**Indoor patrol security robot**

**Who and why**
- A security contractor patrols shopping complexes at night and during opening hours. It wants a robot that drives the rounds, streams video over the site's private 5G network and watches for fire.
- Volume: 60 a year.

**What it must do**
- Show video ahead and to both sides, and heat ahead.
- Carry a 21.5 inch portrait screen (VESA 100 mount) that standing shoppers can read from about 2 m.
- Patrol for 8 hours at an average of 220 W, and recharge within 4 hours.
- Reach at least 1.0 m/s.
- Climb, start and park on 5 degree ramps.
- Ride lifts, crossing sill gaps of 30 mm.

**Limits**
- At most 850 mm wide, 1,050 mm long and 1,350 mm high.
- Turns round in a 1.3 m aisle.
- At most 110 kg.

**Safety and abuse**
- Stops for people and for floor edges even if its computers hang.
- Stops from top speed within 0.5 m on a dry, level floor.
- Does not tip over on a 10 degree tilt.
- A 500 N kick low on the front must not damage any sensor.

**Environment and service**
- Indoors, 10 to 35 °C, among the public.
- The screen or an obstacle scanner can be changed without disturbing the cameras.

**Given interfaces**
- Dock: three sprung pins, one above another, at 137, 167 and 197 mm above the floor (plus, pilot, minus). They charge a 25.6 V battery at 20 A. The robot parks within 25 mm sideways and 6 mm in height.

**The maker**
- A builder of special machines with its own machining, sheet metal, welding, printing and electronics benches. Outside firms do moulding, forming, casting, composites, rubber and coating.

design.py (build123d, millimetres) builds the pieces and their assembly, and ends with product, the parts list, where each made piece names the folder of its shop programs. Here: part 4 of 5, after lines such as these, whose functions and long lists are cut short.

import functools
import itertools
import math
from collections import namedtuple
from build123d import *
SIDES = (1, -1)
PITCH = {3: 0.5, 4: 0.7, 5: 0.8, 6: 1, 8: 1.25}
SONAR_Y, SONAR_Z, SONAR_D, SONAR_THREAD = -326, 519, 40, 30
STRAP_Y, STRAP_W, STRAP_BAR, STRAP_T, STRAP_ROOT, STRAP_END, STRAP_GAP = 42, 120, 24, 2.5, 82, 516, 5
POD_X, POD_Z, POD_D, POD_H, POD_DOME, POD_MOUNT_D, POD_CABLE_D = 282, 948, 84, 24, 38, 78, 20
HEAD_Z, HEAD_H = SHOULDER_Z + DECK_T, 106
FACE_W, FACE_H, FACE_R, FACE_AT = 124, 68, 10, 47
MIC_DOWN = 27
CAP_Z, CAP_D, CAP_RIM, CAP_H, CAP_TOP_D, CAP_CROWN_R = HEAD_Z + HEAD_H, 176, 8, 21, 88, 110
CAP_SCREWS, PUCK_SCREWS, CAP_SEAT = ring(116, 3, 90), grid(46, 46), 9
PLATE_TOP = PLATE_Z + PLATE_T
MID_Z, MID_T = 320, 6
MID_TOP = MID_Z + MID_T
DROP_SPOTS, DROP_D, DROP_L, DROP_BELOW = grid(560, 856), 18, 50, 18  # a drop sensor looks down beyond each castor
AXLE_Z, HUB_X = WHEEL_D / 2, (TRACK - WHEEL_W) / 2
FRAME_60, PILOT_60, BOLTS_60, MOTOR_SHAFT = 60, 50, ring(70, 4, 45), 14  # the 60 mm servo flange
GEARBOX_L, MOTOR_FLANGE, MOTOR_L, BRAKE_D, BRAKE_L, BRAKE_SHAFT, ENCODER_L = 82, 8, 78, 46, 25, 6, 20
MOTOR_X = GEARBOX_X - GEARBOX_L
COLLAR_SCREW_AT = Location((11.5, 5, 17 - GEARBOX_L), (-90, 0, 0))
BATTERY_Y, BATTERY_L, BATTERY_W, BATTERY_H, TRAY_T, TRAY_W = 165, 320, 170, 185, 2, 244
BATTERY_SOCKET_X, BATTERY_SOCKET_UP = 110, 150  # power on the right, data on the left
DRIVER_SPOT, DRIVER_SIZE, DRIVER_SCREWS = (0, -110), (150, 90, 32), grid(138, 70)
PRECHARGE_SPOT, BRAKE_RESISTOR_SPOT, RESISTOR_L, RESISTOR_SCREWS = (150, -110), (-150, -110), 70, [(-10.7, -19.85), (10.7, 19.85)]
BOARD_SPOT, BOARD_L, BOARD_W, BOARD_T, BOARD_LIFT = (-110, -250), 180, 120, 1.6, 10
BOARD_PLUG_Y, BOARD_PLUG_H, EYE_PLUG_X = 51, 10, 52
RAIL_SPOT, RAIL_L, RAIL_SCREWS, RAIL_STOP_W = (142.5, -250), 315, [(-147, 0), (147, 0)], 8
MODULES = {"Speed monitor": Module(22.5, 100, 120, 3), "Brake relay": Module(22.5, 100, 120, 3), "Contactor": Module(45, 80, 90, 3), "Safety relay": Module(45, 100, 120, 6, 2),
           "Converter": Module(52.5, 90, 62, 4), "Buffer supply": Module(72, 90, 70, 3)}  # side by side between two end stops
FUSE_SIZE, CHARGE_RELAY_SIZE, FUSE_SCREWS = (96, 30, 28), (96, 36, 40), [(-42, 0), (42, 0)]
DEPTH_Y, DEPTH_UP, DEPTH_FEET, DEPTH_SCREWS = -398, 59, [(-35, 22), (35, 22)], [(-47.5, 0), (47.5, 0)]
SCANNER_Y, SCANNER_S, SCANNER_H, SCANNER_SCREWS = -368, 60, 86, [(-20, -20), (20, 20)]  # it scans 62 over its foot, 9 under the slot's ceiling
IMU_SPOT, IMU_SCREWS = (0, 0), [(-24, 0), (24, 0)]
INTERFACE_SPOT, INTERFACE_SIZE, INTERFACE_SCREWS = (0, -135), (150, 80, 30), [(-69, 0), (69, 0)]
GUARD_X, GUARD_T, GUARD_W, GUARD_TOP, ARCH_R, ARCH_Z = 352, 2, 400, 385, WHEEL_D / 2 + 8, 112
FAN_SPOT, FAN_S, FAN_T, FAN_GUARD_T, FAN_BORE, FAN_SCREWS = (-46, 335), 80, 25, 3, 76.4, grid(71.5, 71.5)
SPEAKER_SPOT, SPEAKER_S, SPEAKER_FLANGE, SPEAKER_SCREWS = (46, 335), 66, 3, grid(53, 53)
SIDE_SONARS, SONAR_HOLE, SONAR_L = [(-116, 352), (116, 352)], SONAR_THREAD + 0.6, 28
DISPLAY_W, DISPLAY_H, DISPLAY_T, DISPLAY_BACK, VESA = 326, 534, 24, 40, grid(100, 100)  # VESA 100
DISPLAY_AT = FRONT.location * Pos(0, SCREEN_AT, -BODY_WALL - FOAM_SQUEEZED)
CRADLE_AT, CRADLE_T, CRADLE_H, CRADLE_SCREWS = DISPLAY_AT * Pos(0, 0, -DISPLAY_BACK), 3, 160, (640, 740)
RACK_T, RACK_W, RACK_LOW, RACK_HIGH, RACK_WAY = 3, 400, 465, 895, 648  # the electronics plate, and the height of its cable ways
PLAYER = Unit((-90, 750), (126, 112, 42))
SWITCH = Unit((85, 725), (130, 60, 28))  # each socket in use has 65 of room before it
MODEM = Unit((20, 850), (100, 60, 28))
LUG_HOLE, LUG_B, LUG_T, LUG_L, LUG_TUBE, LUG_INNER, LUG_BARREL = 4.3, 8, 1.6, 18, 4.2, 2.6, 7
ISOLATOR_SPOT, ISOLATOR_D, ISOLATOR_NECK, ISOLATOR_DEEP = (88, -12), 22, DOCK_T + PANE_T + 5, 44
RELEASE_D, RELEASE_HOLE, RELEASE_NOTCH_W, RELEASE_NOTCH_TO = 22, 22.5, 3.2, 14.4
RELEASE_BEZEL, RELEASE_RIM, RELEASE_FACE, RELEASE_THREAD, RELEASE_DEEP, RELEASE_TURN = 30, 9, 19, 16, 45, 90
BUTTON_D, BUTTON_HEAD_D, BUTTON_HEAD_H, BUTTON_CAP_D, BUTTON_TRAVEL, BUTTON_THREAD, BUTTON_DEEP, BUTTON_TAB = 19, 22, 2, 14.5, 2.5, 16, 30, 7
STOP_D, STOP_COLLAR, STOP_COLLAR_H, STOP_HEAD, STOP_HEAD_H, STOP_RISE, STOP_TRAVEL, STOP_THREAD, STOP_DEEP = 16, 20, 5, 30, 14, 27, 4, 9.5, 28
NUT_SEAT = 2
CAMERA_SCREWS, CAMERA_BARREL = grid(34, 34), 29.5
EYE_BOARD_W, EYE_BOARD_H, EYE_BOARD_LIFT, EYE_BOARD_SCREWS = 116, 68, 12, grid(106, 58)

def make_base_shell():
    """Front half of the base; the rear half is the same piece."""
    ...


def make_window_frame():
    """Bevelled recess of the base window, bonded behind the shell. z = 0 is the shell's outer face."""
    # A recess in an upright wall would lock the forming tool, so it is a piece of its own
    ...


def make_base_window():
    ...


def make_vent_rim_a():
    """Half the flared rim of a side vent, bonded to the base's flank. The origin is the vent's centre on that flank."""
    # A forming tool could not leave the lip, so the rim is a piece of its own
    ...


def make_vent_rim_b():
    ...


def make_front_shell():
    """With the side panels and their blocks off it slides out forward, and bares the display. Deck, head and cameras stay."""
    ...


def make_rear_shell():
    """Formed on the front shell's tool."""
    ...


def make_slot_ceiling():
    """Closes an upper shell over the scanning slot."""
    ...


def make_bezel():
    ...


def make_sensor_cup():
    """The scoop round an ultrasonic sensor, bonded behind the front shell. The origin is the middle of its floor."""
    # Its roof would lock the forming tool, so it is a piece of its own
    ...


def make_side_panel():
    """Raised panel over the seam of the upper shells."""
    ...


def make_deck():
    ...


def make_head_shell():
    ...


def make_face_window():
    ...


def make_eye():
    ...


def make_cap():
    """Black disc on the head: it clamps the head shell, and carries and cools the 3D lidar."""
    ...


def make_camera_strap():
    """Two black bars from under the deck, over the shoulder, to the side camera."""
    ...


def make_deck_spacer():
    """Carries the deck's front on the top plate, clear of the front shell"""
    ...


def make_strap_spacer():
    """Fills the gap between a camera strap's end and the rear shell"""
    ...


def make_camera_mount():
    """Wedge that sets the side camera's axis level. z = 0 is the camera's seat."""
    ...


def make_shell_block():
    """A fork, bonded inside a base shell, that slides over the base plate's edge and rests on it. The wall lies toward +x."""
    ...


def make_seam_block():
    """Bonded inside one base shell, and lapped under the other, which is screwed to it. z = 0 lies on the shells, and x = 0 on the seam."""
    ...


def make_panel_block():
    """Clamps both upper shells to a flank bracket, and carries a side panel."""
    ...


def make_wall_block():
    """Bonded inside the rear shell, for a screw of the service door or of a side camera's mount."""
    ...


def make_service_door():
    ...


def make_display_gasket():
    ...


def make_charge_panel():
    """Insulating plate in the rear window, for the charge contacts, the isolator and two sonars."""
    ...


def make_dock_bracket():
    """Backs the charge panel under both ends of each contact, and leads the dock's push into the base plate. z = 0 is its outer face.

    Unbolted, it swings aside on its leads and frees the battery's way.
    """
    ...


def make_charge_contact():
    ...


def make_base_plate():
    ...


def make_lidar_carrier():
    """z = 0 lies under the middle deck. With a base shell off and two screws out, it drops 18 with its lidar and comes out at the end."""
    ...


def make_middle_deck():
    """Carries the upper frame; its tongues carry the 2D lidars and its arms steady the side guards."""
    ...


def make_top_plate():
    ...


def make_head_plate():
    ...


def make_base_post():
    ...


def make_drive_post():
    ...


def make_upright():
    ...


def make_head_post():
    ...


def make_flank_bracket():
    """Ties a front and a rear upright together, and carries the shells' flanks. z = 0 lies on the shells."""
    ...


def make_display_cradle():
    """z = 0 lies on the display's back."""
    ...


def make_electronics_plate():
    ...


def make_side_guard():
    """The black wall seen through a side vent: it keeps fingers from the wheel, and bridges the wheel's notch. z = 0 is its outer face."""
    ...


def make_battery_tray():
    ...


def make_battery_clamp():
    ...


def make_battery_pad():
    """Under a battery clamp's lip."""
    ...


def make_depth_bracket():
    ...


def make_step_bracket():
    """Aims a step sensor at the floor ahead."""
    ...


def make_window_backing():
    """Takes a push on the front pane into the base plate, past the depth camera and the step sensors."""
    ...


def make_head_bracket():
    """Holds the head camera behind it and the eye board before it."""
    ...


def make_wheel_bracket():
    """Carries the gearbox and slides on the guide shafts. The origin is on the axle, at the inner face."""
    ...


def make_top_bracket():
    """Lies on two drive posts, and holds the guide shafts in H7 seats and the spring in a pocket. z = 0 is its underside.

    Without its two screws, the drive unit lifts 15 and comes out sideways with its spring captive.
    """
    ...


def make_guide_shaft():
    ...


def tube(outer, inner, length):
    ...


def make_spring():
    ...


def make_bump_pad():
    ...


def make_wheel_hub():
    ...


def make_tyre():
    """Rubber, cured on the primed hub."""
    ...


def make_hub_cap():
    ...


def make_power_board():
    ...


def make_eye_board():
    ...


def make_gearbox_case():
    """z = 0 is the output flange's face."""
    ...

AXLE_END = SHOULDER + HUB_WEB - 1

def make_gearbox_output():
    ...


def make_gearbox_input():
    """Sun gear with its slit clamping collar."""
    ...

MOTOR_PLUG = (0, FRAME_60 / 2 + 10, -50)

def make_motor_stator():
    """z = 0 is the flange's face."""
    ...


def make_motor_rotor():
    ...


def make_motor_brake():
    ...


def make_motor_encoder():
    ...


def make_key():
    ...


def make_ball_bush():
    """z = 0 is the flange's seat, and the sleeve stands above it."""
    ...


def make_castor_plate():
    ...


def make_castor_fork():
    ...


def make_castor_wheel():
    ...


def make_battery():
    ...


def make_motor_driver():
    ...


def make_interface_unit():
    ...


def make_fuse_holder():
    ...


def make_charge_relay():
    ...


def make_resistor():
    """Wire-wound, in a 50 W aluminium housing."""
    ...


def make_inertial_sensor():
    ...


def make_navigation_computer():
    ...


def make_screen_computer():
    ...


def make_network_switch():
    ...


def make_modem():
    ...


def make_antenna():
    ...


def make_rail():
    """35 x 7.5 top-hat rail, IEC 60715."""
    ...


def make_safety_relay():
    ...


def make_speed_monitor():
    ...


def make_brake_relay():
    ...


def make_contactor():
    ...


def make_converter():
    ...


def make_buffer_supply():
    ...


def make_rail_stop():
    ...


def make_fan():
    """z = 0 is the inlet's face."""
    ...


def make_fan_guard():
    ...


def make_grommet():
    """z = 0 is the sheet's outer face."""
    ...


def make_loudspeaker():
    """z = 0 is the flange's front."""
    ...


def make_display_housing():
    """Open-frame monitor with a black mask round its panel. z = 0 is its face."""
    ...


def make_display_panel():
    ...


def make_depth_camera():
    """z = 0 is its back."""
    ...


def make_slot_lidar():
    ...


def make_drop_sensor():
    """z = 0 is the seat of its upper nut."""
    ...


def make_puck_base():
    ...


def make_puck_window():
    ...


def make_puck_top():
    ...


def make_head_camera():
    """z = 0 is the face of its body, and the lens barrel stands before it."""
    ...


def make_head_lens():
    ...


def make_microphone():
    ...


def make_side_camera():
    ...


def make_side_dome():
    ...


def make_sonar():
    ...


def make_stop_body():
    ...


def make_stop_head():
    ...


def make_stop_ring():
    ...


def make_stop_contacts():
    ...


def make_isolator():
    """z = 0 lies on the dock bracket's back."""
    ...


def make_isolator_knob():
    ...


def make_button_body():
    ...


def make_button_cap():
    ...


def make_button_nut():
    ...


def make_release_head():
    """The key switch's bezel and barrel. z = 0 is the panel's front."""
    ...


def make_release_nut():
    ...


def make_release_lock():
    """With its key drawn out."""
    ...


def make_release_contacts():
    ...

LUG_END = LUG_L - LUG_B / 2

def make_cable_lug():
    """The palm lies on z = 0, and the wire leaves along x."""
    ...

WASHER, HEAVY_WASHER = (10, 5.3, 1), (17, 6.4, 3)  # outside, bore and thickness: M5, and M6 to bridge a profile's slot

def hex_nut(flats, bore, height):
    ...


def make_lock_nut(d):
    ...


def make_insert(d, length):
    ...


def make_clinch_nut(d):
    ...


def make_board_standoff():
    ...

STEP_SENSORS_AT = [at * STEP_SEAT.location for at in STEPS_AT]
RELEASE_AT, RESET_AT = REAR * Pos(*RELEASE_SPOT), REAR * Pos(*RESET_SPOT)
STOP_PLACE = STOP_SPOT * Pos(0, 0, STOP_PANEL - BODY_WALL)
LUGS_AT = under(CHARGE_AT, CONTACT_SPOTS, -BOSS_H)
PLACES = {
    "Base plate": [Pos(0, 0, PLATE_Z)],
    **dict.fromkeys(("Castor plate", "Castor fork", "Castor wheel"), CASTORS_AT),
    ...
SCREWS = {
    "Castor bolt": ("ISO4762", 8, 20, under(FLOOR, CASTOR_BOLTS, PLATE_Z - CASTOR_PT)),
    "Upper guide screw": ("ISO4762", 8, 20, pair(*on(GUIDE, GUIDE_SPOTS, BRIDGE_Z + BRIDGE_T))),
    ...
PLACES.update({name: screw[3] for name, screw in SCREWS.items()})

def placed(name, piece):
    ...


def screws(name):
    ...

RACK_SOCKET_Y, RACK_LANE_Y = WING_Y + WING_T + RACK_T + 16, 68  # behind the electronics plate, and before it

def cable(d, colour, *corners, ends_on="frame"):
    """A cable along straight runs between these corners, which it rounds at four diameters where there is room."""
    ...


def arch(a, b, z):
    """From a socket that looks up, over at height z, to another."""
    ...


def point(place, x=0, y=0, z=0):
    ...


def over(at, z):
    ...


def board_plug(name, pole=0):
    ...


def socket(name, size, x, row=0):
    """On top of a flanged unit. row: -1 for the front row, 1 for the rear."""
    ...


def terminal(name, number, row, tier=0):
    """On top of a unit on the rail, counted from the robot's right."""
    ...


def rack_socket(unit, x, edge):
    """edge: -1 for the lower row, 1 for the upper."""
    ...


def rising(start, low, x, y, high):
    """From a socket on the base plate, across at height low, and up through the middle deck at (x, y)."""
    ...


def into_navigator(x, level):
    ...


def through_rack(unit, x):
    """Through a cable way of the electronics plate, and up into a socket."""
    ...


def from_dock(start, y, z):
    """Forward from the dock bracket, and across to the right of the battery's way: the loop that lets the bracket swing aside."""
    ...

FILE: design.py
def harness():
    driver, interface = (functools.partial(socket, name, size) for name, size in (("Motor driver", DRIVER_SIZE), ("Interface unit", INTERFACE_SIZE)))
    main_fuse, charge_fuse, charge_relay = (functools.partial(socket, name, size) for name, size in (
        ("Main fuse", FUSE_SIZE), ("Charge fuse", FUSE_SIZE), ("Charge relay", CHARGE_RELAY_SIZE)))
    monitor, brake_relay, contactor, relay, converter, buffer = (functools.partial(terminal, name) for name in MODULES)
    plus, minus, charge_minus, data = (point(PLACES["Battery"][0], side * BATTERY_SOCKET_X + x, BATTERY_W / 2 + 1, BATTERY_SOCKET_UP) for side, x in ((-1, 0), (-1, 9), (-1, -9), (1, 0)))
    stud_in, stud_out = (point(PLACES["Isolator"][0], x, 0, -ISOLATOR_DEEP) for x in (12, -12))
    lugs = [point(at, LUG_END, 0, LUG_TUBE / 2) for at in LUGS_AT]
    precharge, brake_resistor = ([point(PLACES[name][0], 0, side * RESISTOR_L / 2, 8) for side in SIDES] for name in ("Precharge resistor", "Brake resistor"))
    stop = point(STOP_PLACE, 4.4, 6.65, -STOP_DEEP - 6)
    reset = [point(RESET_AT, z=-BUTTON_DEEP - BUTTON_TAB - z) for z in (0, 85)]
    release = [[point(RELEASE_AT, 0, y, 2 - RELEASE_DEEP - z) for z in (0, run)] for y, run in ((-15, 100), (15, 100))]
    sonars = [point(at, z=-SONAR_L) for at in PLACES["Sonar"]]
    drops = [point(at, z=DROP_L - DROP_BELOW) for at in PLACES["Drop sensor"]]
    steps = [[point(at, z=DROP_L - DROP_BELOW + z) for z in (0, 50)] for at in STEP_SENSORS_AT]
    screen = [[point(CRADLE_AT, x, 0, z) for z in (0, -60)] for x in (12, -12)]
    plug_x, plug_z = MOTOR_X + MOTOR_PLUG[2], AXLE_Z + MOTOR_PLUG[1]
    brake_x, encoder_x, tail_z = MOTOR_X - MOTOR_L - BRAKE_L / 2, MOTOR_X - MOTOR_L - BRAKE_L - ENCODER_L / 2, AXLE_Z + BRAKE_D / 2
    fan_x, fan_y, speaker_x = GUARD_X - GUARD_T - FAN_T / 2, FAN_SPOT[0] - FAN_S / 2, GUARD_X - GUARD_T - 36
    scanner_y, lens_z, lidar_z = SCANNER_Y + SCANNER_S / 2, HEAD_Z + FACE_AT, CAP_Z + CAP_H
    below, above = MID_Z - 11, MID_TOP + 16  # tied under the middle deck, and on it
    cables = [
        # battery, main fuse, isolator, contactor, driver and charge fuse: 6 mm2
        cable(6, "red", plus, (plus[0], 310, plus[2]), (-190, 310, plus[2]), over(main_fuse(20), plus[2]), main_fuse(20)),
        cable(6, "red", *from_dock(stud_in, 345, 150), (-290, 345, 200), over(main_fuse(-20), 200), main_fuse(-20)),
        cable(6, "red", *from_dock(stud_out, 325, 150), (-190, 325, below), (-20, 190, below), (-20, -150, below), over(contactor(2, 1), below), contactor(2, 1)),
        cable(6, "red", *from_dock(stud_out, 335, 175), over(charge_fuse(20), 175), charge_fuse(20)),
        cable(6, "black", minus, (minus[0], 290, minus[2]), (minus[0], 290, below), (-10, 220, below), over(driver(-10, 1), below), driver(-10, 1)),
        cable(6, "red", *arch(contactor(2, -1), driver(10, -1), 250)),
        # the power board hangs on the contactor's inlet, so the computers and the safety relay stay on when it drops: 4 mm2
        cable(4.5, "red", contactor(2, 1), over(contactor(2, 1), 205), (45, -185, 205), over(board_plug("in", -1), 205), board_plug("in", -1)),
        cable(4.5, "black", *arch(driver(-10, -1), board_plug("in", 1), 190)),
        # charge circuit: 2.5 mm2
        cable(4, "red", *arch(charge_fuse(-20), charge_relay(-23), 180)),
        cable(4, "black", charge_minus, (charge_minus[0], 300, plus[2]), (-200, 300, 240), over(charge_relay(17), 240), charge_relay(17)),
        *(cable(4, colour, lug, *from_dock((-50, *lug[1:]), y, z), over(charge_relay(x), z), charge_relay(x))
          for colour, lug, x, y, z in zip(("red", "yellow", "black"), lugs, (-17, 0, 23), (312, 355, 365), (190, 210, 220))),
        # precharge and brake resistors
        cable(3.5, "red", *arch(contactor(2, 1), precharge[1], 215)),
        cable(3.5, "red", *arch(precharge[0], relay(5, 1), 240)),
        cable(3.5, "red", *arch(relay(1, 1, 1), contactor(2, -1), 290)),
        *(cable(3.5, "black", *arch(end, driver(x, -1), 175)) for end, x in zip(brake_resistor, (-47, -53))),
        # 24 V
        cable(4, "grey", *arch(board_plug("converter"), converter(0, 1), 275)),
        cable(4, "grey", *arch(converter(2, -1), relay(5, -1), 235)),
        cable(4, "grey", *arch(converter(1, 1), driver(33, -1), 245)),
        cable(4, "grey", *arch(converter(3, -1), buffer(1, -1), 185)),
        cable(4, "grey", *arch(converter(1, -1), monitor(0, -1), 272)),
        cable(4, "grey", *arch(converter(0, -1), brake_relay(0, -1), 252)),
        # stop circuit
        cable(5, "yellow", stop, (stop[0], -20, stop[2]), (140, -20, stop[2]), (140, -20, 285), over(relay(4, 1), 285), relay(4, 1)),
        cable(4, "yellow", *reset, over(reset[1], 260), over(relay(1, 1), 260), relay(1, 1)),
        cable(5, "yellow", *arch(relay(0, -1), contactor(0, -1), 235)),
        cable(4, "yellow", *arch(relay(0, 1), driver(27, -1), 235)),
        cable(6, "yellow", (10, scanner_y, above), (10, relay(1, -1)[1], above), over(relay(1, -1), above), relay(1, -1)),
        cable(6, "yellow", (10, -scanner_y, above), (10, 250, above), (158, 150, above), (158, -150, above), over(relay(3, 1), above), relay(3, 1)),
        *(cable(4, "yellow", *arch(at, relay(k, -1), 260)) for at, k in zip(drops[:2], (2, 3))),
        *(cable(4, "yellow", at, over(at, below), (x, 260, below), (x, -100, below), over(end, below), end) for at, x, end in zip(drops[2:], (20, 30), (relay(2, 1), relay(4, -1)))),
        *(cable(4, "yellow", *lead, over(lead[1], 280), over(end, 280), end) for lead, end in zip(steps, (relay(4, -1, 1), relay(3, -1, 1)))),
        cable(5, "yellow", *arch(relay(0, -1, 1), brake_relay(2, -1), 228)),
        cable(5, "yellow", *arch(relay(2, -1, 1), monitor(2, -1), 243)),
        cable(4, "yellow", *rising(relay(0, 1, 1), 300, 85, -50, 385), over(interface(30, 1), 385), interface(30, 1)),
        cable(4, "yellow", charge_relay(4), over(charge_relay(4), below), (-30, 180, below), (-30, -150, below), (-30, -175, 298), over(relay(2, 1, 1), 298), relay(2, 1, 1)),
        # brake release
        cable(4, "yellow", *release[0], over(release[0][1], 292), (130, -200, 292), over(buffer(0, 1), 292), buffer(0, 1)),
        cable(4, "yellow", *release[1], over(release[1][1], 250), over(brake_relay(1, 1), 250), brake_relay(1, 1)),
        # the other rails
        cable(5, "grey", *rising(board_plug("19V"), 265, 60, -25, 400), *into_navigator(50, 400)),
        cable(5, "grey", *rising(board_plug("12VB"), 272, 120, -10, 560), *through_rack(PLAYER, 120)),
        cable(5, "grey", *rising(board_plug("12VA"), 280, 100, -45, 600), screen[0][1], screen[0][0]),
        cable(5, "grey", *rising(board_plug("switch"), 250, -115, -30, 560), *through_rack(SWITCH, -115)),
        cable(4, "grey", *rising(board_plug("lidar"), 258, -130, -20, 880), (15, -20, 880), (15, -20, HEAD_Z), (4, 0, HEAD_Z + 35), (4, 0, lidar_z)),
        cable(4, "grey", *rising(board_plug("5V"), 290, 60, -50, 395), over(interface(47, 1), 395), interface(47, 1)),
        # CAN, USB and Ethernet
        cable(4, "blue", *rising(driver(-30, -1), 240, -60, -45, 395), over(interface(-47, 1), 395), interface(-47, 1)),
        cable(4, "blue", data, (data[0], 290, data[2]), (data[0], 290, below), (10, 200, below), over(driver(10, 1), below), driver(10, 1)),
        cable(4, "blue", interface(-10, 1), over(interface(-10, 1), 420), *into_navigator(-10, 420)),
        cable(4, "blue", (*IMU_SPOT, MID_TOP + 14), (*IMU_SPOT, 405), *into_navigator(10, 405)),
        cable(5, "blue", (0, DEPTH_Y, PLATE_TOP + DEPTH_UP), (0, -350, PLATE_TOP + DEPTH_UP), (0, -350, 298), (-75, 20, 298), (-75, 20, 420), *into_navigator(-50, 420)),
        cable(5, "blue", (-10, scanner_y, above), (-10, -250, above), (-158, -150, above), (-158, 30, above), (-55, 30, 560), *through_rack(SWITCH, -55)),
        cable(5, "blue", (-10, -scanner_y, above), (-10, 250, above), (-95, RACK_LANE_Y, above), *through_rack(SWITCH, -95)),
        *(cable(5, "blue", *into_navigator(x, 430)[::-1], (x, RACK_LANE_Y, 430), *through_rack(unit, to)) for x, unit, to in ((-70, SWITCH, -75), (70, PLAYER, 80))),
        cable(5, "blue", rack_socket(SWITCH, -55, 1), (-55, RACK_SOCKET_Y, 802), (-55, 165, 802), (-10, 165, 773), (-10, RACK_SOCKET_Y, 773), rack_socket(MODEM, -10, -1)),
        cable(6, "black", *screen[1], (100, 0, RACK_WAY), *through_rack(PLAYER, 100)),
        # sonars
        cable(4, "grey", sonars[6], (sonars[6][0], 375, sonars[6][2]), (sonars[7][0] + 5, 375, sonars[7][2]), (sonars[7][0] + 5, *sonars[7][1:])),
        cable(4, "grey", *from_dock((sonars[7][0] - 5, *sonars[7][1:]), 375, 230), (-190, 375, below), (-100, 150, below), (-100, 30, below), (-100, 30, 405),
              over(interface(-30, 1), 405), interface(-30, 1)),
        # head
        cable(6, "blue", *into_navigator(30, 430)[::-1], (30, 40, 430), (30, 40, 860), (5, -20, 860), (5, -20, HEAD_Z), (-4, 0, HEAD_Z + 35), (-4, 0, lidar_z)),
        cable(5, "blue", rack_socket(SWITCH, -75, 1), (-75, RACK_SOCKET_Y, 925), (-8, -27, 925), (-8, -27, lens_z - 22)),
        cable(3, "grey", interface(10, 1), over(interface(10, 1), 460), (27, -22, 460), (27, -22, lens_z), (84, -22, lens_z), (84, -63, lens_z), (EYE_PLUG_X + 3, -63, lens_z)),
        cable(2, "grey", rack_socket(PLAYER, 100, 1), (100, RACK_SOCKET_Y, 965), (-27, -22, 965), (-27, -22, 1022), (-84, -22, 1022), (-84, -72, 1022), (0, -72, 1022), (0, -79, lens_z - MIC_DOWN - 2)),
    ]
    for h, (side, name) in enumerate(zip(SIDES, ("left", "right"))):
        fan, speaker, camera = converter(2 + h, 1), (side * speaker_x, side * SPEAKER_SPOT[0], SPEAKER_SPOT[1] + 15), rack_socket(SWITCH, -105 + 10 * side, 1)
        cables += [
            # each in a slack loop: motor phases; Hall sensors and encoder; the encoder's lead to the speed monitor; the brake
            cable(7, "orange", *arch(driver(50 * side, 1), (side * (plug_x + 9), 0, plug_z), 230), ends_on=f"{name} bracket"),
            cable(5, "green", *arch(driver(30 * side, 1), (side * (plug_x - 9), 0, plug_z), 215), ends_on=f"{name} bracket"),
            cable(5, "green", *arch(monitor(1 + side, 1), (side * encoder_x, 0, tail_z), 232), ends_on=f"{name} bracket"),
            cable(4, "orange", *arch(brake_relay(1 + side, 1), (side * brake_x, 0, tail_z), 222), ends_on=f"{name} bracket"),
            cable(3, "grey", (side * fan_x, side * fan_y, 300), (side * fan_x, side * (fan_y - 35), 300), (side * 290, side * (fan_y - 35), 300), (side * 290, -205, 300), over(fan, 300), fan),
            cable(3, "grey", speaker, (side * 160, *speaker[1:]), (side * 160, speaker[1], 540), *through_rack(PLAYER, 60 + 3 * side)),
            cable(4, "grey", sonars[h], (sonars[h][0], -260, SONAR_Z), (sonars[h][0], -260, 435), over(interface(10 * side, -1), 435), interface(10 * side, -1)),
            *(cable(4, "grey", at, (side * 250, *at[1:]), (side * 225, -155, z), over(interface(x * side, -1), z), interface(x * side, -1))
              for at, x, z in zip(sonars[2 + 2 * h:4 + 2 * h], (30, 50), (415, 400))),
            cable(5, "blue", camera, over(camera, POD_Z), (camera[0], STRAP_Y, POD_Z), (side * POD_X, STRAP_Y, POD_Z))]
    for at, x in zip(PLACES["Antenna"], (10, -50, -10, -30)):
        start = rack_socket(MODEM, x, 1)
        cables.append(cable(2, "black", start, over(start, 905), (x, 150, 905), point(at, 0, 45, -25), point(at, 0, 45, -2)))
    return cables


# ---------------------------------------------------------------- words for the shop
def copies(*names, half=None):
    """The names of these pieces' copies; half: 0 for the left or front ones, 1 for the right or rear ones."""
    found = []
    for name in names:
        count = len(PLACES[name])
        found += [f"{name}-{k + 1}" for k in range(count) if half is None or 2 * k // count == half]
    return found


def put(*names, way=(0, 0, 1), travel=60, half=None, only=None):
    """Steps that bring these pieces in from a way that is given in the first one's own coordinates."""
    steps = {}
    for copy in only or copies(names[0], half=half):
        number = int(copy.rpartition("-")[2])
        at = PLACES[names[0]][number - 1]
        direction = tuple(round(v, 5) + 0 for v in (at * Pos(*way)).position - at.position)
        steps.setdefault(direction, []).extend(f"{name}-{number}" for name in names)
    return [{"put": batch, "from": list(direction), "travel": travel} for direction, batch in steps.items()]


def drive(*names, half=None):
    return [step for name in names for step in put(name, travel=SCREWS[name][2] + 4, half=half)]


def group(name, steps, way, travel):
    """Built aside, then brought in."""
    return [{"group": name, "steps": steps}, {"put": [f"@{name}"], "from": list(way), "travel": travel}]


def joins(a, b, kind, half=None):
    """Each copy of a with the copy of b that it belongs to."""
    first, second = copies(a, half=half), copies(b, half=half)
    return [[copy, second[k * len(second) // len(first)], kind] for k, copy in enumerate(first)]


def made(material, finish):
    return {"material": material, "finish": finish}


def bought(name, material, finish, grams, threads=()):
    return {"bought": name, "material": material, "finish": finish, "grams": grams, **({"threads": list(threads)} if threads else {})}


def tapped(d, spots, start, end, pitch=None, male=False):
    return [{"male": male, "d": d, "pitch": pitch or PITCH[d], "from": [x, y, start], "to": [x, y, end]} for x, y in spots]


BACK, ORIGIN = (0, 0, -1), [(0, 0)]


def drive_unit_steps(h):
    """Built on the bench; it goes in from the side, and its shafts drop into their seats."""
    bridge = group(f"top bracket {h + 1}", [
        *put("Top bracket", half=h), *put("Bump pad", way=BACK, half=h), *put("Guide shaft", way=BACK, half=h), *drive("Upper guide screw", half=h)], (0, 0, 1), 230)
    return [{"group": f"drive unit {h + 1}", "steps": [
        *put("Wheel bracket", half=h), *put("Ball bush", way=BACK, travel=80, half=h), *drive("Bush screw", half=h),
        *put("Gearbox case", "Gearbox output", "Gearbox input", way=BACK, travel=90, half=h), *drive("Gearbox screw", half=h),
        *put("Motor stator", "Motor rotor", "Motor brake", "Motor encoder", way=BACK, half=h), *drive("Motor screw", half=h),
        *put("Collar screw", travel=40, half=h), *put("Key", travel=10, half=h),
        *drive("Stop rod", half=h), *put("Spring", travel=130, half=h), *bridge, *put("Stop nut", travel=20, half=h)]},
        {"put": [f"@drive unit {h + 1}"], "path": [[0, 0, 15], [SIDES[h] * 420, 0, 0]]}, *drive("Top bracket screw", half=h)]


def wheel_steps(h):
    tyre = {"put": copies("Tyre", half=h), "in_place": "poured"}  # pressed and cured on the hub
    return [*group(f"wheel {h + 1}", [*put("Wheel hub", half=h), tyre], (SIDES[h], 0, 0), 110), *put("Hub cap", half=h), *drive("Hub screw", half=h)]


def sonar_steps(first):
    """Two sonars and their nuts."""
    return [step for name in ("Sonar", "Sonar nut") for step in put(name, travel=40, only=[f"{name}-{first}", f"{name}-{first + 1}"])]


def battery_clamp_steps(h):
    return [{"group": f"battery clamp {h + 1}", "steps": [*put("Battery clamp", half=h), *put("Battery pad", way=BACK, travel=10, half=h)]},
            {"put": [f"@battery clamp {h + 1}"], "path": [[0, 0, 8], [0, 420, 0]]}, *drive("Battery screw", half=h)]


def dock_steps():
    panel = group("charge panel", [*put("Charge panel"), *put("Charge contact"), *drive("Contact screw")], (0, 1, 0), 40)
    return [*group("dock bracket", [
        *put("Dock bracket"), *put("Dock nut", travel=10), *panel, *drive("Dock screw"), *put("Cable lug", travel=15), *drive("Lug screw"),
        *put("Isolator", way=BACK, travel=80), *put("Isolator nut"), *put("Isolator knob"), *sonar_steps(7)], (0, 1, 0), 120), *put("Dock foot screw", travel=130)]


def frame_bolt_steps(name, first):
    """Four bolts through the uprights, with their washers and nuts."""
    return [*drive(name), *(step for piece in ("Frame washer", "Frame nut") for step in put(piece, travel=18, only=copies(piece)[first:first + 4]))]


def upper_shell_steps(h, steps):
    """It slides in from its end, on the top plate."""
    name = ("front shell", "rear shell")[h]
    return group(name, [*steps, *put("Slot ceiling", way=BACK, half=h)], (0, -SIDES[h], 0), 480)


def step_sensor_steps(h):
    """Lowered behind the window backing, and pushed forward under its lip."""
    return [{"group": f"step sensor {h + 1}", "steps": [*put("Step bracket", half=h), *put("Step sensor", half=h), *put("Step nut", only=copies("Step nut")[h::2])]},
            {"put": [f"@step sensor {h + 1}"], "path": [[0, 18, 0], [0, 0, 150]]}, *drive("Step screw", half=h)]


def display_steps():
    """Laid on its cradle; its screws come in from the sides, over and under the cradle's cheeks."""
    face = Plane(DISPLAY_AT).z_dir
    return [*group("display", [*put("Display housing", "Display panel"), *put("Display gasket")], (0, -1, 0), 120),
            *({"put": [copy], "path": [list(-face * 60), [0, 0, math.copysign(110, y)], [math.copysign(400, x), 0, 0]]} for copy, (x, y) in zip(copies("Display screw"), VESA))]


def slot_lidar_steps(h):
    """In from the end, under the slot's ceiling, and up into the middle deck."""
    return [{"group": f"slot lidar {h + 1}", "steps": [*put("Lidar carrier", half=h), *put("Slot lidar", half=h), *drive("Slot lidar screw", half=h)]},
            {"put": [f"@slot lidar {h + 1}"], "path": [[0, 0, -18], [0, -SIDES[h] * 150, 0]]}, *drive("Carrier screw", half=h)]


def base_shell_steps(h):
    rims = [f"Vent rim A-{h + 1}", f"Vent rim B-{2 - h}"]
    pane = [*put("Base window", way=BACK), *drive("Window screw")] if h == 0 else []
    seam = group(f"seam block {h + 1}", [*put("Seam block", half=h), *put("Shell insert", travel=15, half=h)], (-SIDES[h], 0, 0), 40)
    return group(f"base shell {h + 1}", [
        *put("Base shell", half=h), *put("Window frame", way=BACK, half=h), *pane, *put("Shell block", way=(-1, 0, 0), half=h), *seam,
        *put("Vent rim A", only=rims[:1]), *put("Vent rim B", only=rims[1:])], (0, -SIDES[h], 0), 520)


def assembly_order():
    return [
        {"put": ["Base plate-1"]},
        *put("Castor plate", "Castor fork", "Castor wheel", way=BACK),
        *({"put": copies("Castor bolt")[k::2], "path": [[0, 0, -24], [way * 25, 0, 0], [0, 0, -90]]} for k, way in enumerate((-1, 1))), *put("Castor nut", travel=15),
        *(step for k in range(1, 5) for step in group(f"drop sensor {k}", [{"put": [f"Drop sensor-{k}"]}, *put("Drop nut", only=[f"Drop nut-{k}"])], (0, 0, 1), 40)),
        *put("Drop nut", travel=25, half=1),
        *put("Battery tray"), *drive("Tray screw"), *battery_clamp_steps(0),
        *put("Main fuse"), *put("Charge fuse"), *put("Charge relay"), *put("Motor driver"), *drive("Driver screw"),
        *put("Precharge resistor"), *put("Brake resistor"), *drive("Resistor screw"), *put("Board standoff"), *put("Power board"), *drive("Board screw"),
        *put("Rail"), *drive("Rail screw"), *(step for name in MODULES for step in put(name, travel=130)), *put("Rail stop", travel=130),
        *put("Window backing"), *drive("Backing screw"),
        *put("Depth bracket"), *drive("Depth foot screw"), *put("Depth camera"), *drive("Depth camera screw"),
        *step_sensor_steps(0), *step_sensor_steps(1),
        *put("Base post"), *put("Drive post"), *drive("Lower post screw"),
        *group("middle deck", [*put("Middle deck"), *put("Upright"), *drive("Upright screw"),
                               *put("Inertial sensor"), *put("Interface unit"), *drive("Interface screw")], (0, 0, 1), 60), *drive("Upper post screw"),
        *drive_unit_steps(0), *drive_unit_steps(1),
        *(step for h in (0, 1) for step in group(f"guard {h + 1}", [
            *put("Side guard", half=h), *put("Tab nut", travel=10, half=h), *sonar_steps(3 + 2 * h), *put("Fan", half=h), *put("Fan guard", half=h), *put("Loudspeaker", half=h),
            *drive("Fan screw", "Speaker screw", half=h), *put("Guard nut", travel=10, half=h)], (SIDES[h], 0, 0), 80)),
        *drive("Guard foot screw", "Guard screw"),
        *put("Display cradle", travel=120), *frame_bolt_steps("Cradle screw", 0),
        *(step for h in (0, 1) for step in group(f"flank bracket {h + 1}", [*put("Flank bracket", half=h), *put("Clinch nut", travel=10, half=h)], (SIDES[h], 0, 0), 80)),
        *frame_bolt_steps("Flank screw", 4),
        *group("electronics plate", [*put("Electronics plate"), *put("Rack nut", travel=10)], (0, 1, 0), 100), *frame_bolt_steps("Rack screw", 8),
        *group("top plate", [*put("Top plate"), *put("Head post"), *drive("Head post screw")], (0, 0, 1), 60), *drive("Top plate screw"),
        *upper_shell_steps(1, [*put("Rear shell"), *put("Antenna", way=BACK), *put("Button body", "Button cap"), *put("Button nut", way=BACK),
                               *put("Release head", "Release lock"), *put("Release nut", way=BACK), *put("Release contacts", way=BACK),
                               *(step for k, at in enumerate(PLACES["Wall block"], 1) for step in group(f"wall block {k}", [
                                   *put("Wall block", only=[f"Wall block-{k}"]), *put("Wall insert", only=[f"Wall insert-{k}"])], -Plane(at).z_dir, 40))]),
        *(step for h in (0, 1) for step in group(f"strap {h + 1}", [*put("Camera strap", half=h), *put("Strap spacer", way=BACK, travel=20, half=h)], (0, 0, 1), 120)),
        *group("deck", [*put("Deck"), *put("Deck spacer", way=BACK, travel=20)], (0, 0, 1), 130), *drive("Deck screw"),
        *put("Grommet", travel=10), *put("Camera mount"), *drive("Mount screw"), *put("Side camera", "Side dome"), *drive("Side camera screw"),
        *group("head camera", [*put("Head bracket"), *put("Eye standoff", way=BACK, travel=20), *put("Head camera", "Head lens", way=BACK), *drive("Head camera screw"),
                               *put("Eye board"), *drive("Eye board screw")], (0, 0, 1), 110), *drive("Head bracket screw"),
        *put("Head plate"), *drive("Head plate screw"),
        *group("head shell", [*put("Head shell"), *put("Face window", way=BACK, travel=30), *put("Eye", way=BACK, travel=20), *put("Microphone", way=BACK, travel=20)], (0, 0, 1), 120),
        *group("cap", [*put("Cap"), *put("Lidar base", "Lidar window", "Lidar top"), *drive("Lidar screw")], (0, 0, 1), 40), *drive("Cap screw"),
        # What is serviced goes on last, and so comes off with the rest in place.
        *display_steps(),
        *upper_shell_steps(0, [*put("Front shell"), *put("Bezel"), *drive("Bezel screw"), *put("Bezel nut", travel=10), *put("Sensor cup", way=(0, 1, 0)), *sonar_steps(1),
                               *put("Stop body", "Stop head"), *put("Stop ring", way=BACK), *put("Stop contacts", way=BACK)]),
        *put("Panel block"), *put("Panel insert", travel=12), *drive("Lap screw"),
        # a side panel passes under its camera from the front
        *({"put": [copy], "path": [list(Plane(at).z_dir * 20), [0, -400, 0]]} for copy, at in zip(copies("Side panel"), PLACES["Side panel"])), *drive("Panel screw"),
        *slot_lidar_steps(0), *slot_lidar_steps(1),
        *put("Navigation computer", travel=300), *put("Screen computer", travel=300), *put("Network switch", travel=300), *put("Modem", travel=300), *drive("Computer screw"),
        *put("Service door"), *drive("Door screw"),
        *wheel_steps(0), *wheel_steps(1), *put("Battery", way=(0, 1, 0), travel=380), *battery_clamp_steps(1), *dock_steps(),
        *base_shell_steps(0), *base_shell_steps(1), *put("Shell washer", travel=20), *drive("Shell screw", "Seam screw")]


WHITE, BLACK = "#e9ebec paint", "#15171c paint"
PLATE_ALLOY, SHEET_ALLOY = "aluminium 6061-T6", "aluminium 5052-H32"
MADE = {
    "Base shell": made("ABS", WHITE), "Front shell": made("ABS", WHITE), "Rear shell": made("ABS", WHITE), "Side panel": made("ABS", WHITE), "Head shell": made("ABS", WHITE),
    "Slot ceiling": made("ABS", WHITE), "Service door": made("ABS", WHITE), "Deck": made("ABS", BLACK), "Charge panel": made("ABS", "black plastic"),
    "Window frame": made("PA12", WHITE), "Vent rim A": made("PA12", WHITE), "Vent rim B": made("PA12", WHITE), "Sensor cup": made("PA12", WHITE),
    "Camera mount": made("PA12", BLACK), "Shell block": made("PA12", "grey plastic"), "Panel block": made("PA12", "grey plastic"), "Wall block": made("PA12", "grey plastic"),
    "Bezel": made("acrylic", "#0b1020 plastic"), "Base window": made("acrylic", "#0b1020 plastic"), "Face window": made("acrylic", "#0b1020 plastic"), "Eye": made("acrylic", "white plastic"),
    "Display gasket": made("foam", "black foam"), "Bump pad": made("rubber", "black rubber"), "Tyre": made("rubber", "dark grey rubber"),
    "Cap": made(PLATE_ALLOY, BLACK), "Camera strap": made("mild steel S235", BLACK),
    "Base plate": made(PLATE_ALLOY, "aluminium"), "Middle deck": made(PLATE_ALLOY, "black anodised aluminium"), "Top plate": made(PLATE_ALLOY, "aluminium"), "Head plate": made(PLATE_ALLOY, "aluminium"),
    "Base post": made("aluminium 6063-T6", "aluminium"), "Upright": made("aluminium 6063-T6", "aluminium"), "Head post": made("aluminium 6063-T6", "aluminium"),
    "Flank bracket": made(SHEET_ALLOY, "aluminium"), "Display cradle": made(SHEET_ALLOY, "aluminium"), "Electronics plate": made(SHEET_ALLOY, "aluminium"),
    "Depth bracket": made(SHEET_ALLOY, "aluminium"), "Head bracket": made(SHEET_ALLOY, "aluminium"),
    "Side guard": made(SHEET_ALLOY, BLACK), "Battery tray": made(SHEET_ALLOY, "aluminium"), "Battery clamp": made(SHEET_ALLOY, "aluminium"), "Top bracket": made(PLATE_ALLOY, "aluminium"),
    "Wheel bracket": made(PLATE_ALLOY, "aluminium"), "Wheel hub": made(PLATE_ALLOY, "aluminium"), "Hub cap": made(PLATE_ALLOY, "aluminium"),
    "Guide shaft": made("hardened shaft steel", "ground steel"), "Spring": made("spring steel", "blackened steel"), "Charge contact": made("copper", "nickel"),
    "Power board": made("FR4", "green plastic"), "Eye board": made("FR4", "black plastic"),
    "Strap spacer": made("ABS", "black plastic"), "Battery pad": made("foam", "black foam"),
    "Drive post": made("aluminium 6063-T6", "aluminium"), "Dock bracket": made(SHEET_ALLOY, "aluminium"), "Seam block": made("PA12", "grey plastic"),
    "Window backing": made(SHEET_ALLOY, "aluminium"), "Step bracket": made(SHEET_ALLOY, "aluminium"),
    "Lidar carrier": made(PLATE_ALLOY, "black anodised aluminium"), "Deck spacer": made("ABS", "black plastic"),
}
CASTOR = "swivel castor, top plate 77 x 67, 75 x 25 polyurethane, 75 kg"
GEARBOX = "planetary gearbox 60 mm, two stages, 25:1, 40 N m, output on two sealed ball bearings"
MOTOR = "brushless servo motor 60 mm, 24 V 200 W, 3000 rpm, 0.64 N m, with 0.5 N m 7 W spring brake and 1024 line sin/cos safety encoder"
DISPLAY = "open-frame monitor 21.5 inch, 12 V 24 W, VESA 100"
PUCK, POD = "3D lidar, 32 lines, 360 degrees, Ethernet, 9 to 32 V 14 W", "dome camera, PoE, 4 W"
CAMERA, SONAR = "visible and thermal camera module, PoE, 5 W", "ultrasonic sensor M30, 5 V, RS485"
STOP, BUTTON = "emergency stop button 16 mm, 30 mm head, twist release, 2 NC", "panel push button 19 mm, momentary, flush, 5 A"
ISOLATOR, RELEASE = "battery isolator switch 48 V 100 A", "key switch 22 mm, spring return, 1 NO 10 A, key out at rest"
DROP = "optical distance switch M18, 300 mm, set to be on while it sees the floor within 120 mm, 24 V 0.6 W"
STEP = "infrared laser distance switch M18, class 1, 1 m, set to be on while it sees the floor at 420 to 600 mm, 24 V 1 W"
BOUGHT = {
    "Castor plate": bought(CASTOR, "zinc steel", "zinc steel", 153), "Castor fork": bought(CASTOR, "zinc steel", "zinc steel", 194), "Castor wheel": bought(CASTOR, "rubber", "grey plastic", 87),
    "Gearbox case": bought(GEARBOX, "steel", "aluminium", 850, tapped(5, BOLTS_60, 0, -12) + tapped(4, BOLTS_60, -GEARBOX_L, 11 - GEARBOX_L)),
    "Gearbox output": bought(GEARBOX, "steel", "ground steel", 300, tapped(6, ORIGIN, AXLE_END, AXLE_END - 14)),
    "Gearbox input": bought(GEARBOX, "steel", "ground steel", 100, [
        {"male": False, "d": 4, "pitch": PITCH[4], **{end: list((COLLAR_SCREW_AT * Pos(0, 0, z)).position) for end, z in (("from", -5.5), ("to", -16))}}]),
    "Motor stator": bought(MOTOR, "aluminium", "black paint", 750), "Motor rotor": bought(MOTOR, "steel", "ground steel", 330),
    "Motor brake": bought(MOTOR, "steel", "zinc steel", 190), "Motor encoder": bought(MOTOR, "pa6", "black plastic", 60),
    "Key": bought("parallel key DIN6885 A 5 x 5 x 20, steel C45", "steel C45", "steel", 3.7),
    "Ball bush": bought("linear ball bush 16 x 28 x 37, flanged, 774 N", "bearing steel", "ground steel", 120),
    "Battery": bought("LiFePO4 battery 25.6 V 80 Ah with protection board, thermistor, CAN and two handles", "ABS", "#24466e plastic", 16000),
    "Main fuse": bought("fuse holder with 40 A 58 V fuse", "pa6", "black plastic", 80), "Charge fuse": bought("fuse holder with 25 A 58 V fuse", "pa6", "black plastic", 80),
    "Charge relay": bought("DC power relay, 2 NO, 30 A, coil 24 V 2 W", "pa6", "grey plastic", 150),
    "Motor driver": bought("dual brushless motor driver 18 to 32 V, 2 x 30 A peak, CAN, with brake chopper, sin/cos encoder inputs and safe torque off", "aluminium", "#b03028 paint", 520),
    "Precharge resistor": bought("resistor 22 ohm 50 W, aluminium housed", "aluminium", "gold anodised aluminium", 32),
    "Brake resistor": bought("resistor 2.2 ohm 50 W, aluminium housed", "aluminium", "gold anodised aluminium", 32),
    "Rail": bought(f"top-hat rail 35 x 7.5 x {RAIL_L}", "zinc steel", "zinc steel", 93),
    "Safety relay": bought("configurable safety relay 24 V 3 W, 28 inputs, 10 outputs, monitored reset and contactor feedback", "pa6", "yellow plastic", 280),
    "Speed monitor": bought("safe speed and direction monitor for 35 mm rail, two sin/cos encoders, 24 V 2 W", "pa6", "yellow plastic", 130),
    "Brake relay": bought("safety contact block for 35 mm rail, two force-guided relays in series, 6 A, with feedback contact and varistor, coils 24 V 2 W", "pa6", "yellow plastic", 150),
    "Contactor": bought("DC contactor 63 A with mirror contact, coil 24 V 3 W", "pa6", "grey plastic", 380), "Rail stop": bought("end stop for 35 mm rail, spring-clamped", "pa6", "grey plastic", 7),
    "Converter": bought("DC-DC converter for 35 mm rail, 9 to 36 V in, 24 V 60 W out", "pa6", "dark grey plastic", 216),
    "Buffer supply": bought("buffer supply for 35 mm rail, 24 V 2 A, with a 20 Wh LiFePO4 cell, protection board and thermistor", "pa6", "grey plastic", 400),
    "Drop sensor": bought(DROP, "pbt", "black plastic", 20, tapped(DROP_D, ORIGIN, -DROP_BELOW, DROP_L - DROP_BELOW - 1, 1, True)),
    "Drop nut": bought(DROP, "pbt", "black plastic", 1.5, tapped(DROP_D, ORIGIN, 0, 4, 1)),
    "Step sensor": bought(STEP, "pbt", "black plastic", 25, tapped(DROP_D, ORIGIN, -DROP_BELOW, DROP_L - DROP_BELOW - 1, 1, True)),
    "Step nut": bought(STEP, "pbt", "black plastic", 1.5, tapped(DROP_D, ORIGIN, 0, 4, 1)),
    "Depth camera": bought("stereo depth camera, USB, 5 V 3 W", "aluminium", "dark grey paint", 116, tapped(4, DEPTH_SCREWS, 0, 8)),
    "Slot lidar": bought("2D safety lidar, 270 degrees, 10 m, Ethernet, two safe outputs and four inputs that select its field, 24 V 4 W", "PC", "#0b1020 plastic", 250, tapped(3, SCANNER_SCREWS, 0, 6)),
    "Inertial sensor": bought("inertial sensor, USB, 5 V", "aluminium", "orange paint", 55), "Interface unit": bought("interface unit 5 V 2 W: USB to CAN, RS485, lamp outputs and four isolated outputs", "aluminium", "dark grey paint", 280),
    "Fan": bought("fan 80 x 80 x 25, 24 V 2.4 W", "pbt", "black plastic", 74), "Loudspeaker": bought("loudspeaker 66 x 66 x 36, 8 ohm, 5 W", "zinc steel", "blackened steel", 138),
    "Fan guard": bought("finger guard 80 x 80", "pa6", "black plastic", 10), "Grommet": bought("grommet for a 20 mm hole in 2.5 mm sheet, 16 bore", "rubber", "black rubber", 1),
    "Navigation computer": bought("fanless computer, 8 GB, 19 V 45 W", "aluminium", "dark grey paint", 2200),
    "Screen computer": bought("fanless computer with audio amplifier, 12 V 15 W", "aluminium", "dark grey paint", 700),
    "Network switch": bought("Ethernet switch with PoE, 8 ports, 12 to 48 V", "steel", "#2a5a8c paint", 330),
    "Modem": bought("5G modem, PoE, 6 W", "aluminium", "grey paint", 220), "Antenna": bought("self-adhesive 5G antenna 110 x 22", "PC", "black plastic", 8),
    "Display housing": bought(DISPLAY, "steel", "#0b1020 paint", 3700, tapped(4, VESA, -DISPLAY_BACK, 10 - DISPLAY_BACK)), "Display panel": bought(DISPLAY, "glass", "#1fa4f5 plastic", 600),
    "Isolator": bought(ISOLATOR, "pa6", "black plastic", 120, tapped(ISOLATOR_D, ORIGIN, 0, ISOLATOR_NECK, 1.5, True)),
    "Isolator nut": bought(ISOLATOR, "pa6", "black plastic", 3, tapped(ISOLATOR_D, ORIGIN, 0, 4, 1.5)), "Isolator knob": bought(ISOLATOR, "pa6", "red plastic", 8),
    "Button body": bought(BUTTON, "stainless steel 304", "stainless steel", 21.6, tapped(BUTTON_D, ORIGIN, 0, -BUTTON_THREAD, 1, True)),
    "Button cap": bought(BUTTON, "stainless steel 304", "stainless steel", 3.6),
    "Button nut": bought(BUTTON, "nickel brass", "nickel", 4.2, tapped(BUTTON_D, ORIGIN, -NUT_SEAT, -NUT_SEAT - 3, 1)),
    "Release head": bought(RELEASE, "pa6", "black plastic", 12, tapped(RELEASE_D, ORIGIN, -2, -RELEASE_THREAD, 1.5, True)),
    "Release nut": bought(RELEASE, "pa6", "grey plastic", 2.5, tapped(RELEASE_D, ORIGIN, 0, -5, 1.5)),
    "Release lock": bought(RELEASE, "zinc alloy", "chrome", 16), "Release contacts": bought(RELEASE, "pa6", "grey plastic", 20),
    "Cable lug": bought("bare ring terminal 2.5 mm2, M4", "copper, tinned", "tin", 1.2),
    "Sonar": bought(SONAR, "pbt", "#0b1020 plastic", 35, tapped(SONAR_THREAD, ORIGIN, 0, -SONAR_L, 1.5, True)), "Sonar nut": bought(SONAR, "pbt", "black plastic", 3, tapped(SONAR_THREAD, ORIGIN, 0, 5, 1.5)),
    "Stop body": bought(STOP, "pa6", "light grey plastic", 5, tapped(STOP_D, ORIGIN, -STOP_THREAD, -0.5, 1, True)), "Stop head": bought(STOP, "pa6", "red plastic", 6),
    "Stop ring": bought(STOP, "pa6", "grey plastic", 1.5, tapped(STOP_D, ORIGIN, -NUT_SEAT - 3.9, -NUT_SEAT, 1)), "Stop contacts": bought(STOP, "pa6", "grey plastic", 5),

    "Side camera": bought(POD, "aluminium", "#e9e8e0 paint", 190), "Side dome": bought(POD, "PC", "#20262c plastic", 25),
    "Head camera": bought(CAMERA, "aluminium", "#2c3038 paint", 120, tapped(3, CAMERA_SCREWS, 0, -7)), "Head lens": bought(CAMERA, "glass", "#101830 plastic", 3),
    "Microphone": bought("microphone 6 mm, sealed, with lead", "aluminium", "black plastic", 0.2),
    "Lidar base": bought(PUCK, "aluminium", "black paint", 260, tapped(4, PUCK_SCREWS, 0, 9)), "Lidar window": bought(PUCK, "PC", "#0c2238 plastic", 110), "Lidar top": bought(PUCK, "aluminium", "aluminium", 110),
    "Frame washer": bought("heavy washer DIN 7349 M6, 6.4 x 17 x 3", "mild steel", "zinc steel", 4.6),
    "Board standoff": bought("male-female hexagon standoff M3 x 10 + 6, 5.5 across flats, brass", "brass", "brass", 2, tapped(3, ORIGIN, 0, -6, male=True) + tapped(3, ORIGIN, BOARD_LIFT, BOARD_LIFT - 6)),
    "Castor nut": {"bought": "ISO7040 M8"}, "Stop nut": {"bought": "ISO7040 M8"}, "Guard nut": {"bought": "ISO10511 M3"}, "Frame nut": {"bought": "ISO7040 M6"},
    "Tab nut": {"bought": "CLINCH M5"}, "Dock nut": {"bought": "CLINCH M4"}, "Shell washer": {"bought": "ISO7089 M5"}, "Bezel nut": {"bought": "ISO10511 M4"},
    "Clinch nut": {"bought": "CLINCH M5"}, "Rack nut": {"bought": "CLINCH M4"}, "Eye standoff": {"bought": f"STANDOFF M3x{EYE_BOARD_LIFT}"},
    "Shell insert": {"bought": "INSERT M4x8"}, "Panel insert": {"bought": "INSERT M4x8"}, "Wall insert": {"bought": "INSERT M4x8"},
    **{name: {"bought": f"{standard} {'' if standard == 'TAPPING' else 'M'}{d}x{length}"} for name, (standard, d, length, _) in SCREWS.items()},
}
for name in ("Bezel screw", "Cap screw", "Guard screw", "Fan screw", "Speaker screw"):
    BOUGHT[name]["finish"] = "blackened steel"


if __name__ == "__main__":
    assembly = Compound(children=[
        *placed("Base plate", make_base_plate()),  # Base plate
        *placed("Castor plate", make_castor_plate()),  # Castor plate
        *placed("Castor fork", make_castor_fork()),  # Castor fork
        *placed("Castor wheel", make_castor_wheel()),  # Castor wheel
        *placed("Castor nut", make_lock_nut(8)),  # Castor nut
        *placed("Drop sensor", make_drop_sensor()),  # Drop sensor
        *placed("Drop nut", hex_nut(24, DROP_D, 4)),  # Drop nut
        *placed("Drive post", make_drive_post()),  # Drive post
        *placed("Guide shaft", make_guide_shaft()),  # Guide shaft
        *placed("Wheel bracket", make_wheel_bracket()),  # Wheel bracket
        *placed("Ball bush", make_ball_bush()),  # Ball bush
        *placed("Gearbox case", make_gearbox_case()),  # Gearbox case
        *placed("Gearbox output", make_gearbox_output()),  # Gearbox output
        *placed("Gearbox input", make_gearbox_input()),  # Gearbox input
        *placed("Motor stator", make_motor_stator()),  # Motor stator
        *placed("Motor rotor", make_motor_rotor()),  # Motor rotor
        *placed("Motor brake", make_motor_brake()),  # Motor brake
        *placed("Motor encoder", make_motor_encoder()),  # Motor encoder
        *placed("Key", make_key()),  # Key
        *placed("Wheel hub", make_wheel_hub()),  # Wheel hub
        *placed("Tyre", make_tyre()),  # Tyre
        *placed("Hub cap", make_hub_cap()),  # Hub cap
        *placed("Spring", make_spring()),  # Spring
        *placed("Bump pad", make_bump_pad()),  # Bump pad
        *placed("Top bracket", make_top_bracket()),  # Top bracket
        *placed("Stop nut", make_lock_nut(8)),  # Stop nut
        *placed("Battery tray", make_battery_tray()),  # Battery tray
        *placed("Battery", make_battery()),  # Battery
        *placed("Battery clamp", make_battery_clamp()),  # Battery clamp
        *placed("Battery pad", make_battery_pad()),  # Battery pad
        *placed("Main fuse", make_fuse_holder()),  # Main fuse
        *placed("Charge fuse", make_fuse_holder()),  # Charge fuse
        *placed("Charge relay", make_charge_relay()),  # Charge relay
        *placed("Motor driver", make_motor_driver()),  # Motor driver
        *placed("Precharge resistor", make_resistor()),  # Precharge resistor
        *placed("Brake resistor", make_resistor()),  # Brake resistor
        *placed("Board standoff", make_board_standoff()),  # Board standoff
        *placed("Power board", make_power_board()),  # Power board
        *placed("Rail", make_rail()),  # Rail
        *placed("Safety relay", make_safety_relay()),  # Safety relay
        *placed("Speed monitor", make_speed_monitor()),  # Speed monitor
        *placed("Brake relay", make_brake_relay()),  # Brake relay
        *placed("Contactor", make_contactor()),  # Contactor
        *placed("Converter", make_converter()),  # Converter
        *placed("Buffer supply", make_buffer_supply()),  # Buffer supply
        *placed("Rail stop", make_rail_stop()),  # Rail stop
        *placed("Depth bracket", make_depth_bracket()),  # Depth bracket
        *placed("Depth camera", make_depth_camera()),  # Depth camera
        *placed("Window backing", make_window_backing()),  # Window backing
        *placed("Step bracket", make_step_bracket()),  # Step bracket
        *placed("Step sensor", make_drop_sensor()),  # Step sensor
        *placed("Step nut", hex_nut(24, DROP_D, 4)),  # Step nut
        *placed("Base post", make_base_post()),  # Base post
        *placed("Middle deck", make_middle_deck()),  # Middle deck
        *placed("Upright", make_upright()),  # Upright
        *placed("Slot lidar", make_slot_lidar()),  # Slot lidar
        *placed("Lidar carrier", make_lidar_carrier()),  # Lidar carrier
        *placed("Inertial sensor", make_inertial_sensor()),  # Inertial sensor
        *placed("Interface unit", make_interface_unit()),  # Interface unit
        *placed("Side guard", make_side_guard()),  # Side guard
        *placed("Fan", make_fan()),  # Fan
        *placed("Fan guard", make_fan_guard()),  # Fan guard
        *placed("Loudspeaker", make_loudspeaker()),  # Loudspeaker
        *placed("Guard nut", make_lock_nut(3)),  # Guard nut
        *placed("Tab nut", make_clinch_nut(5)),  # Tab nut
        *placed("Frame washer", tube(*HEAVY_WASHER)),  # Frame washer
        *placed("Frame nut", make_lock_nut(6)),  # Frame nut
        *placed("Flank bracket", make_flank_bracket()),  # Flank bracket
        *placed("Clinch nut", make_clinch_nut(5)),  # Clinch nut
        *placed("Electronics plate", make_electronics_plate()),  # Electronics plate
        *placed("Rack nut", make_clinch_nut(4)),  # Rack nut
        *placed("Navigation computer", make_navigation_computer()),  # Navigation computer
        *placed("Screen computer", make_screen_computer()),  # Screen computer
        *placed("Network switch", make_network_switch()),  # Network switch
        *placed("Modem", make_modem()),  # Modem
        *placed("Display cradle", make_display_cradle()),  # Display cradle
        *placed("Display housing", make_display_housing()),  # Display housing
        *placed("Display panel", make_display_panel()),  # Display panel
        *placed("Display gasket", make_display_gasket()),  # Display gasket
        *placed("Top plate", make_top_plate()),  # Top plate
        *placed("Head post", make_head_post()),  # Head post
        *placed("Head plate", make_head_plate()),  # Head plate
        *placed("Base shell", make_base_shell()),  # Base shell
        *placed("Window frame", make_window_frame()),  # Window frame
        *placed("Base window", make_base_window()),  # Base window
        *placed("Dock bracket", make_dock_bracket()),  # Dock bracket
        *placed("Dock nut", make_clinch_nut(4)),  # Dock nut
        *placed("Charge panel", make_charge_panel()),  # Charge panel
        *placed("Charge contact", make_charge_contact()),  # Charge contact
        *placed("Cable lug", make_cable_lug()),  # Cable lug
        *placed("Isolator", make_isolator()),  # Isolator
        *placed("Isolator nut", hex_nut(27, ISOLATOR_D, 4)),  # Isolator nut
        *placed("Isolator knob", make_isolator_knob()),  # Isolator knob
        *placed("Button body", make_button_body()),  # Button body
        *placed("Button cap", make_button_cap()),  # Button cap
        *placed("Button nut", make_button_nut()),  # Button nut
        *placed("Release head", make_release_head()),  # Release head
        *placed("Release nut", make_release_nut()),  # Release nut
        *placed("Release lock", make_release_lock()),  # Release lock
        *placed("Release contacts", make_release_contacts()),  # Release contacts
        *placed("Shell block", make_shell_block()),  # Shell block
        *placed("Seam block", make_seam_block()),  # Seam block
        *placed("Shell insert", make_insert(4, 8)),  # Shell insert
        *placed("Shell washer", tube(*WASHER)),  # Shell washer
        *placed("Vent rim A", make_vent_rim_a()),  # Vent rim A
        *placed("Vent rim B", make_vent_rim_b()),  # Vent rim B
        *placed("Front shell", make_front_shell()),  # Front shell
        *placed("Rear shell", make_rear_shell()),  # Rear shell
        *placed("Slot ceiling", make_slot_ceiling()),  # Slot ceiling
        *placed("Bezel", make_bezel()),  # Bezel
        *placed("Bezel nut", make_lock_nut(4)),  # Bezel nut
        *placed("Sensor cup", make_sensor_cup()),  # Sensor cup
        *placed("Sonar", make_sonar()),  # Sonar
        *placed("Sonar nut", hex_nut(36, SONAR_THREAD, 5)),  # Sonar nut
        *placed("Stop body", make_stop_body()),  # Stop body
        *placed("Stop head", make_stop_head()),  # Stop head
        *placed("Stop contacts", make_stop_contacts()),  # Stop contacts
        *placed("Stop ring", make_stop_ring()),  # Stop ring
        *placed("Antenna", make_antenna()),  # Antenna
        *placed("Service door", make_service_door()),  # Service door
        *placed("Wall block", make_wall_block()),  # Wall block
        *placed("Wall insert", make_insert(4, 8)),  # Wall insert
        *placed("Panel block", make_panel_block()),  # Panel block
        *placed("Panel insert", make_insert(4, 8)),  # Panel insert
        *placed("Side panel", make_side_panel()),  # Side panel
        *placed("Camera strap", make_camera_strap()),  # Camera strap
        *placed("Strap spacer", make_strap_spacer()),  # Strap spacer
        *placed("Camera mount", make_camera_mount()),  # Camera mount
        *placed("Side camera", make_side_camera()),  # Side camera
        *placed("Grommet", make_grommet()),  # Grommet
        *placed("Side dome", make_side_dome()),  # Side dome
        *placed("Deck", make_deck()),  # Deck
        *placed("Deck spacer", make_deck_spacer()),  # Deck spacer
        *placed("Head bracket", make_head_bracket()),  # Head bracket
        *placed("Head camera", make_head_camera()),  # Head camera
        *placed("Head lens", make_head_lens()),  # Head lens
        *placed("Eye standoff", tube(4.2, 3, EYE_BOARD_LIFT)),  # Eye standoff
        *placed("Eye board", make_eye_board()),  # Eye board
        *placed("Head shell", make_head_shell()),  # Head shell
        *placed("Face window", make_face_window()),  # Face window
        *placed("Eye", make_eye()),  # Eye
        *placed("Microphone", make_microphone()),  # Microphone
        *placed("Cap", make_cap()),  # Cap
        *placed("Lidar base", make_puck_base()),  # Lidar base
        *placed("Lidar window", make_puck_window()),  # Lidar window
        *placed("Lidar top", make_puck_top()),  # Lidar top
        *screws("Castor bolt"),  # Castor bolt
        *screws("Upper guide screw"),  # Upper guide screw
        *screws("Bush screw"),  # Bush screw
        *screws("Gearbox screw"),  # Gearbox screw
        *screws("Motor screw"),  # Motor screw
        *screws("Collar screw"),  # Collar screw
        *screws("Hub screw"),  # Hub screw
        *screws("Stop rod"),  # Stop rod
        *screws("Top bracket screw"),  # Top bracket screw
        *screws("Tray screw"),  # Tray screw
        *screws("Battery screw"),  # Battery screw
        *screws("Driver screw"),  # Driver screw
        *screws("Resistor screw"),  # Resistor screw
        *screws("Board screw"),  # Board screw
        *screws("Rail screw"),  # Rail screw
        *screws("Depth foot screw"),  # Depth foot screw
        *screws("Depth camera screw"),  # Depth camera screw
        *screws("Lower post screw"),  # Lower post screw
        *screws("Upper post screw"),  # Upper post screw
        *screws("Upright screw"),  # Upright screw
        *screws("Slot lidar screw"),  # Slot lidar screw
        *screws("Interface screw"),  # Interface screw
        *screws("Fan screw"),  # Fan screw
        *screws("Speaker screw"),  # Speaker screw
        *screws("Guard foot screw"),  # Guard foot screw
        *screws("Guard screw"),  # Guard screw
        *screws("Flank screw"),  # Flank screw
        *screws("Rack screw"),  # Rack screw
        *screws("Computer screw"),  # Computer screw
        *screws("Display screw"),  # Display screw
        *screws("Cradle screw"),  # Cradle screw
        *screws("Head post screw"),  # Head post screw
        *screws("Top plate screw"),  # Top plate screw
        *screws("Head plate screw"),  # Head plate screw
        *screws("Window screw"),  # Window screw
        *screws("Dock foot screw"),  # Dock foot screw
        *screws("Dock screw"),  # Dock screw
        *screws("Contact screw"),  # Contact screw
        *screws("Lug screw"),  # Lug screw
        *screws("Shell screw"),  # Shell screw
        *screws("Seam screw"),  # Seam screw
        *screws("Lap screw"),  # Lap screw
        *screws("Panel screw"),  # Panel screw
        *screws("Door screw"),  # Door screw
        *screws("Deck screw"),  # Deck screw
        *screws("Mount screw"),  # Mount screw
        *screws("Side camera screw"),  # Side camera screw
        *screws("Head camera screw"),  # Head camera screw
        *screws("Eye board screw"),  # Eye board screw
        *screws("Head bracket screw"),  # Head bracket screw
        *screws("Lidar screw"),  # Lidar screw
        *screws("Cap screw"),  # Cap screw
        *screws("Backing screw"),  # Backing screw
        *screws("Step screw"),  # Step screw
        *screws("Carrier screw"),  # Carrier screw
        *screws("Bezel screw"),  # Bezel screw
    ])

    WHEEL_SIDES = list(enumerate(("left", "right")))
    CASTORS = list(enumerate(("front right", "front left", "rear right", "rear left"), 1))
    product = {
        "name": "Indoor patrol robot",
        "yearly": 60,
        "pieces": {**{name: {"folder": name.lower().replace(" ", "_"), **entry} for name, entry in MADE.items()}, **BOUGHT},
        "bodies": {
            "frame": ["Base plate-1"],
            **{f"{side} bracket": copies("Wheel bracket", "Ball bush", "Bush screw", "Gearbox case", "Gearbox screw", "Motor stator", "Motor brake", "Motor encoder",
                                         "Motor screw", "Stop rod", "Stop nut", half=h) for h, side in WHEEL_SIDES},
            **{f"{side} wheel": copies("Gearbox output", "Key", "Wheel hub", "Tyre", "Hub cap", "Hub screw", half=h) for h, side in WHEEL_SIDES},
            **{f"{side} rotor": copies("Motor rotor", "Gearbox input", "Collar screw", half=h) for h, side in WHEEL_SIDES},
            **{f"{corner} fork": [f"Castor fork-{k}"] for k, corner in CASTORS},
            **{f"{corner} castor": [f"Castor wheel-{k}"] for k, corner in CASTORS},
            "stop button": ["Stop head-1"], "reset button": ["Button cap-1"], "brake release": ["Release lock-1"]},
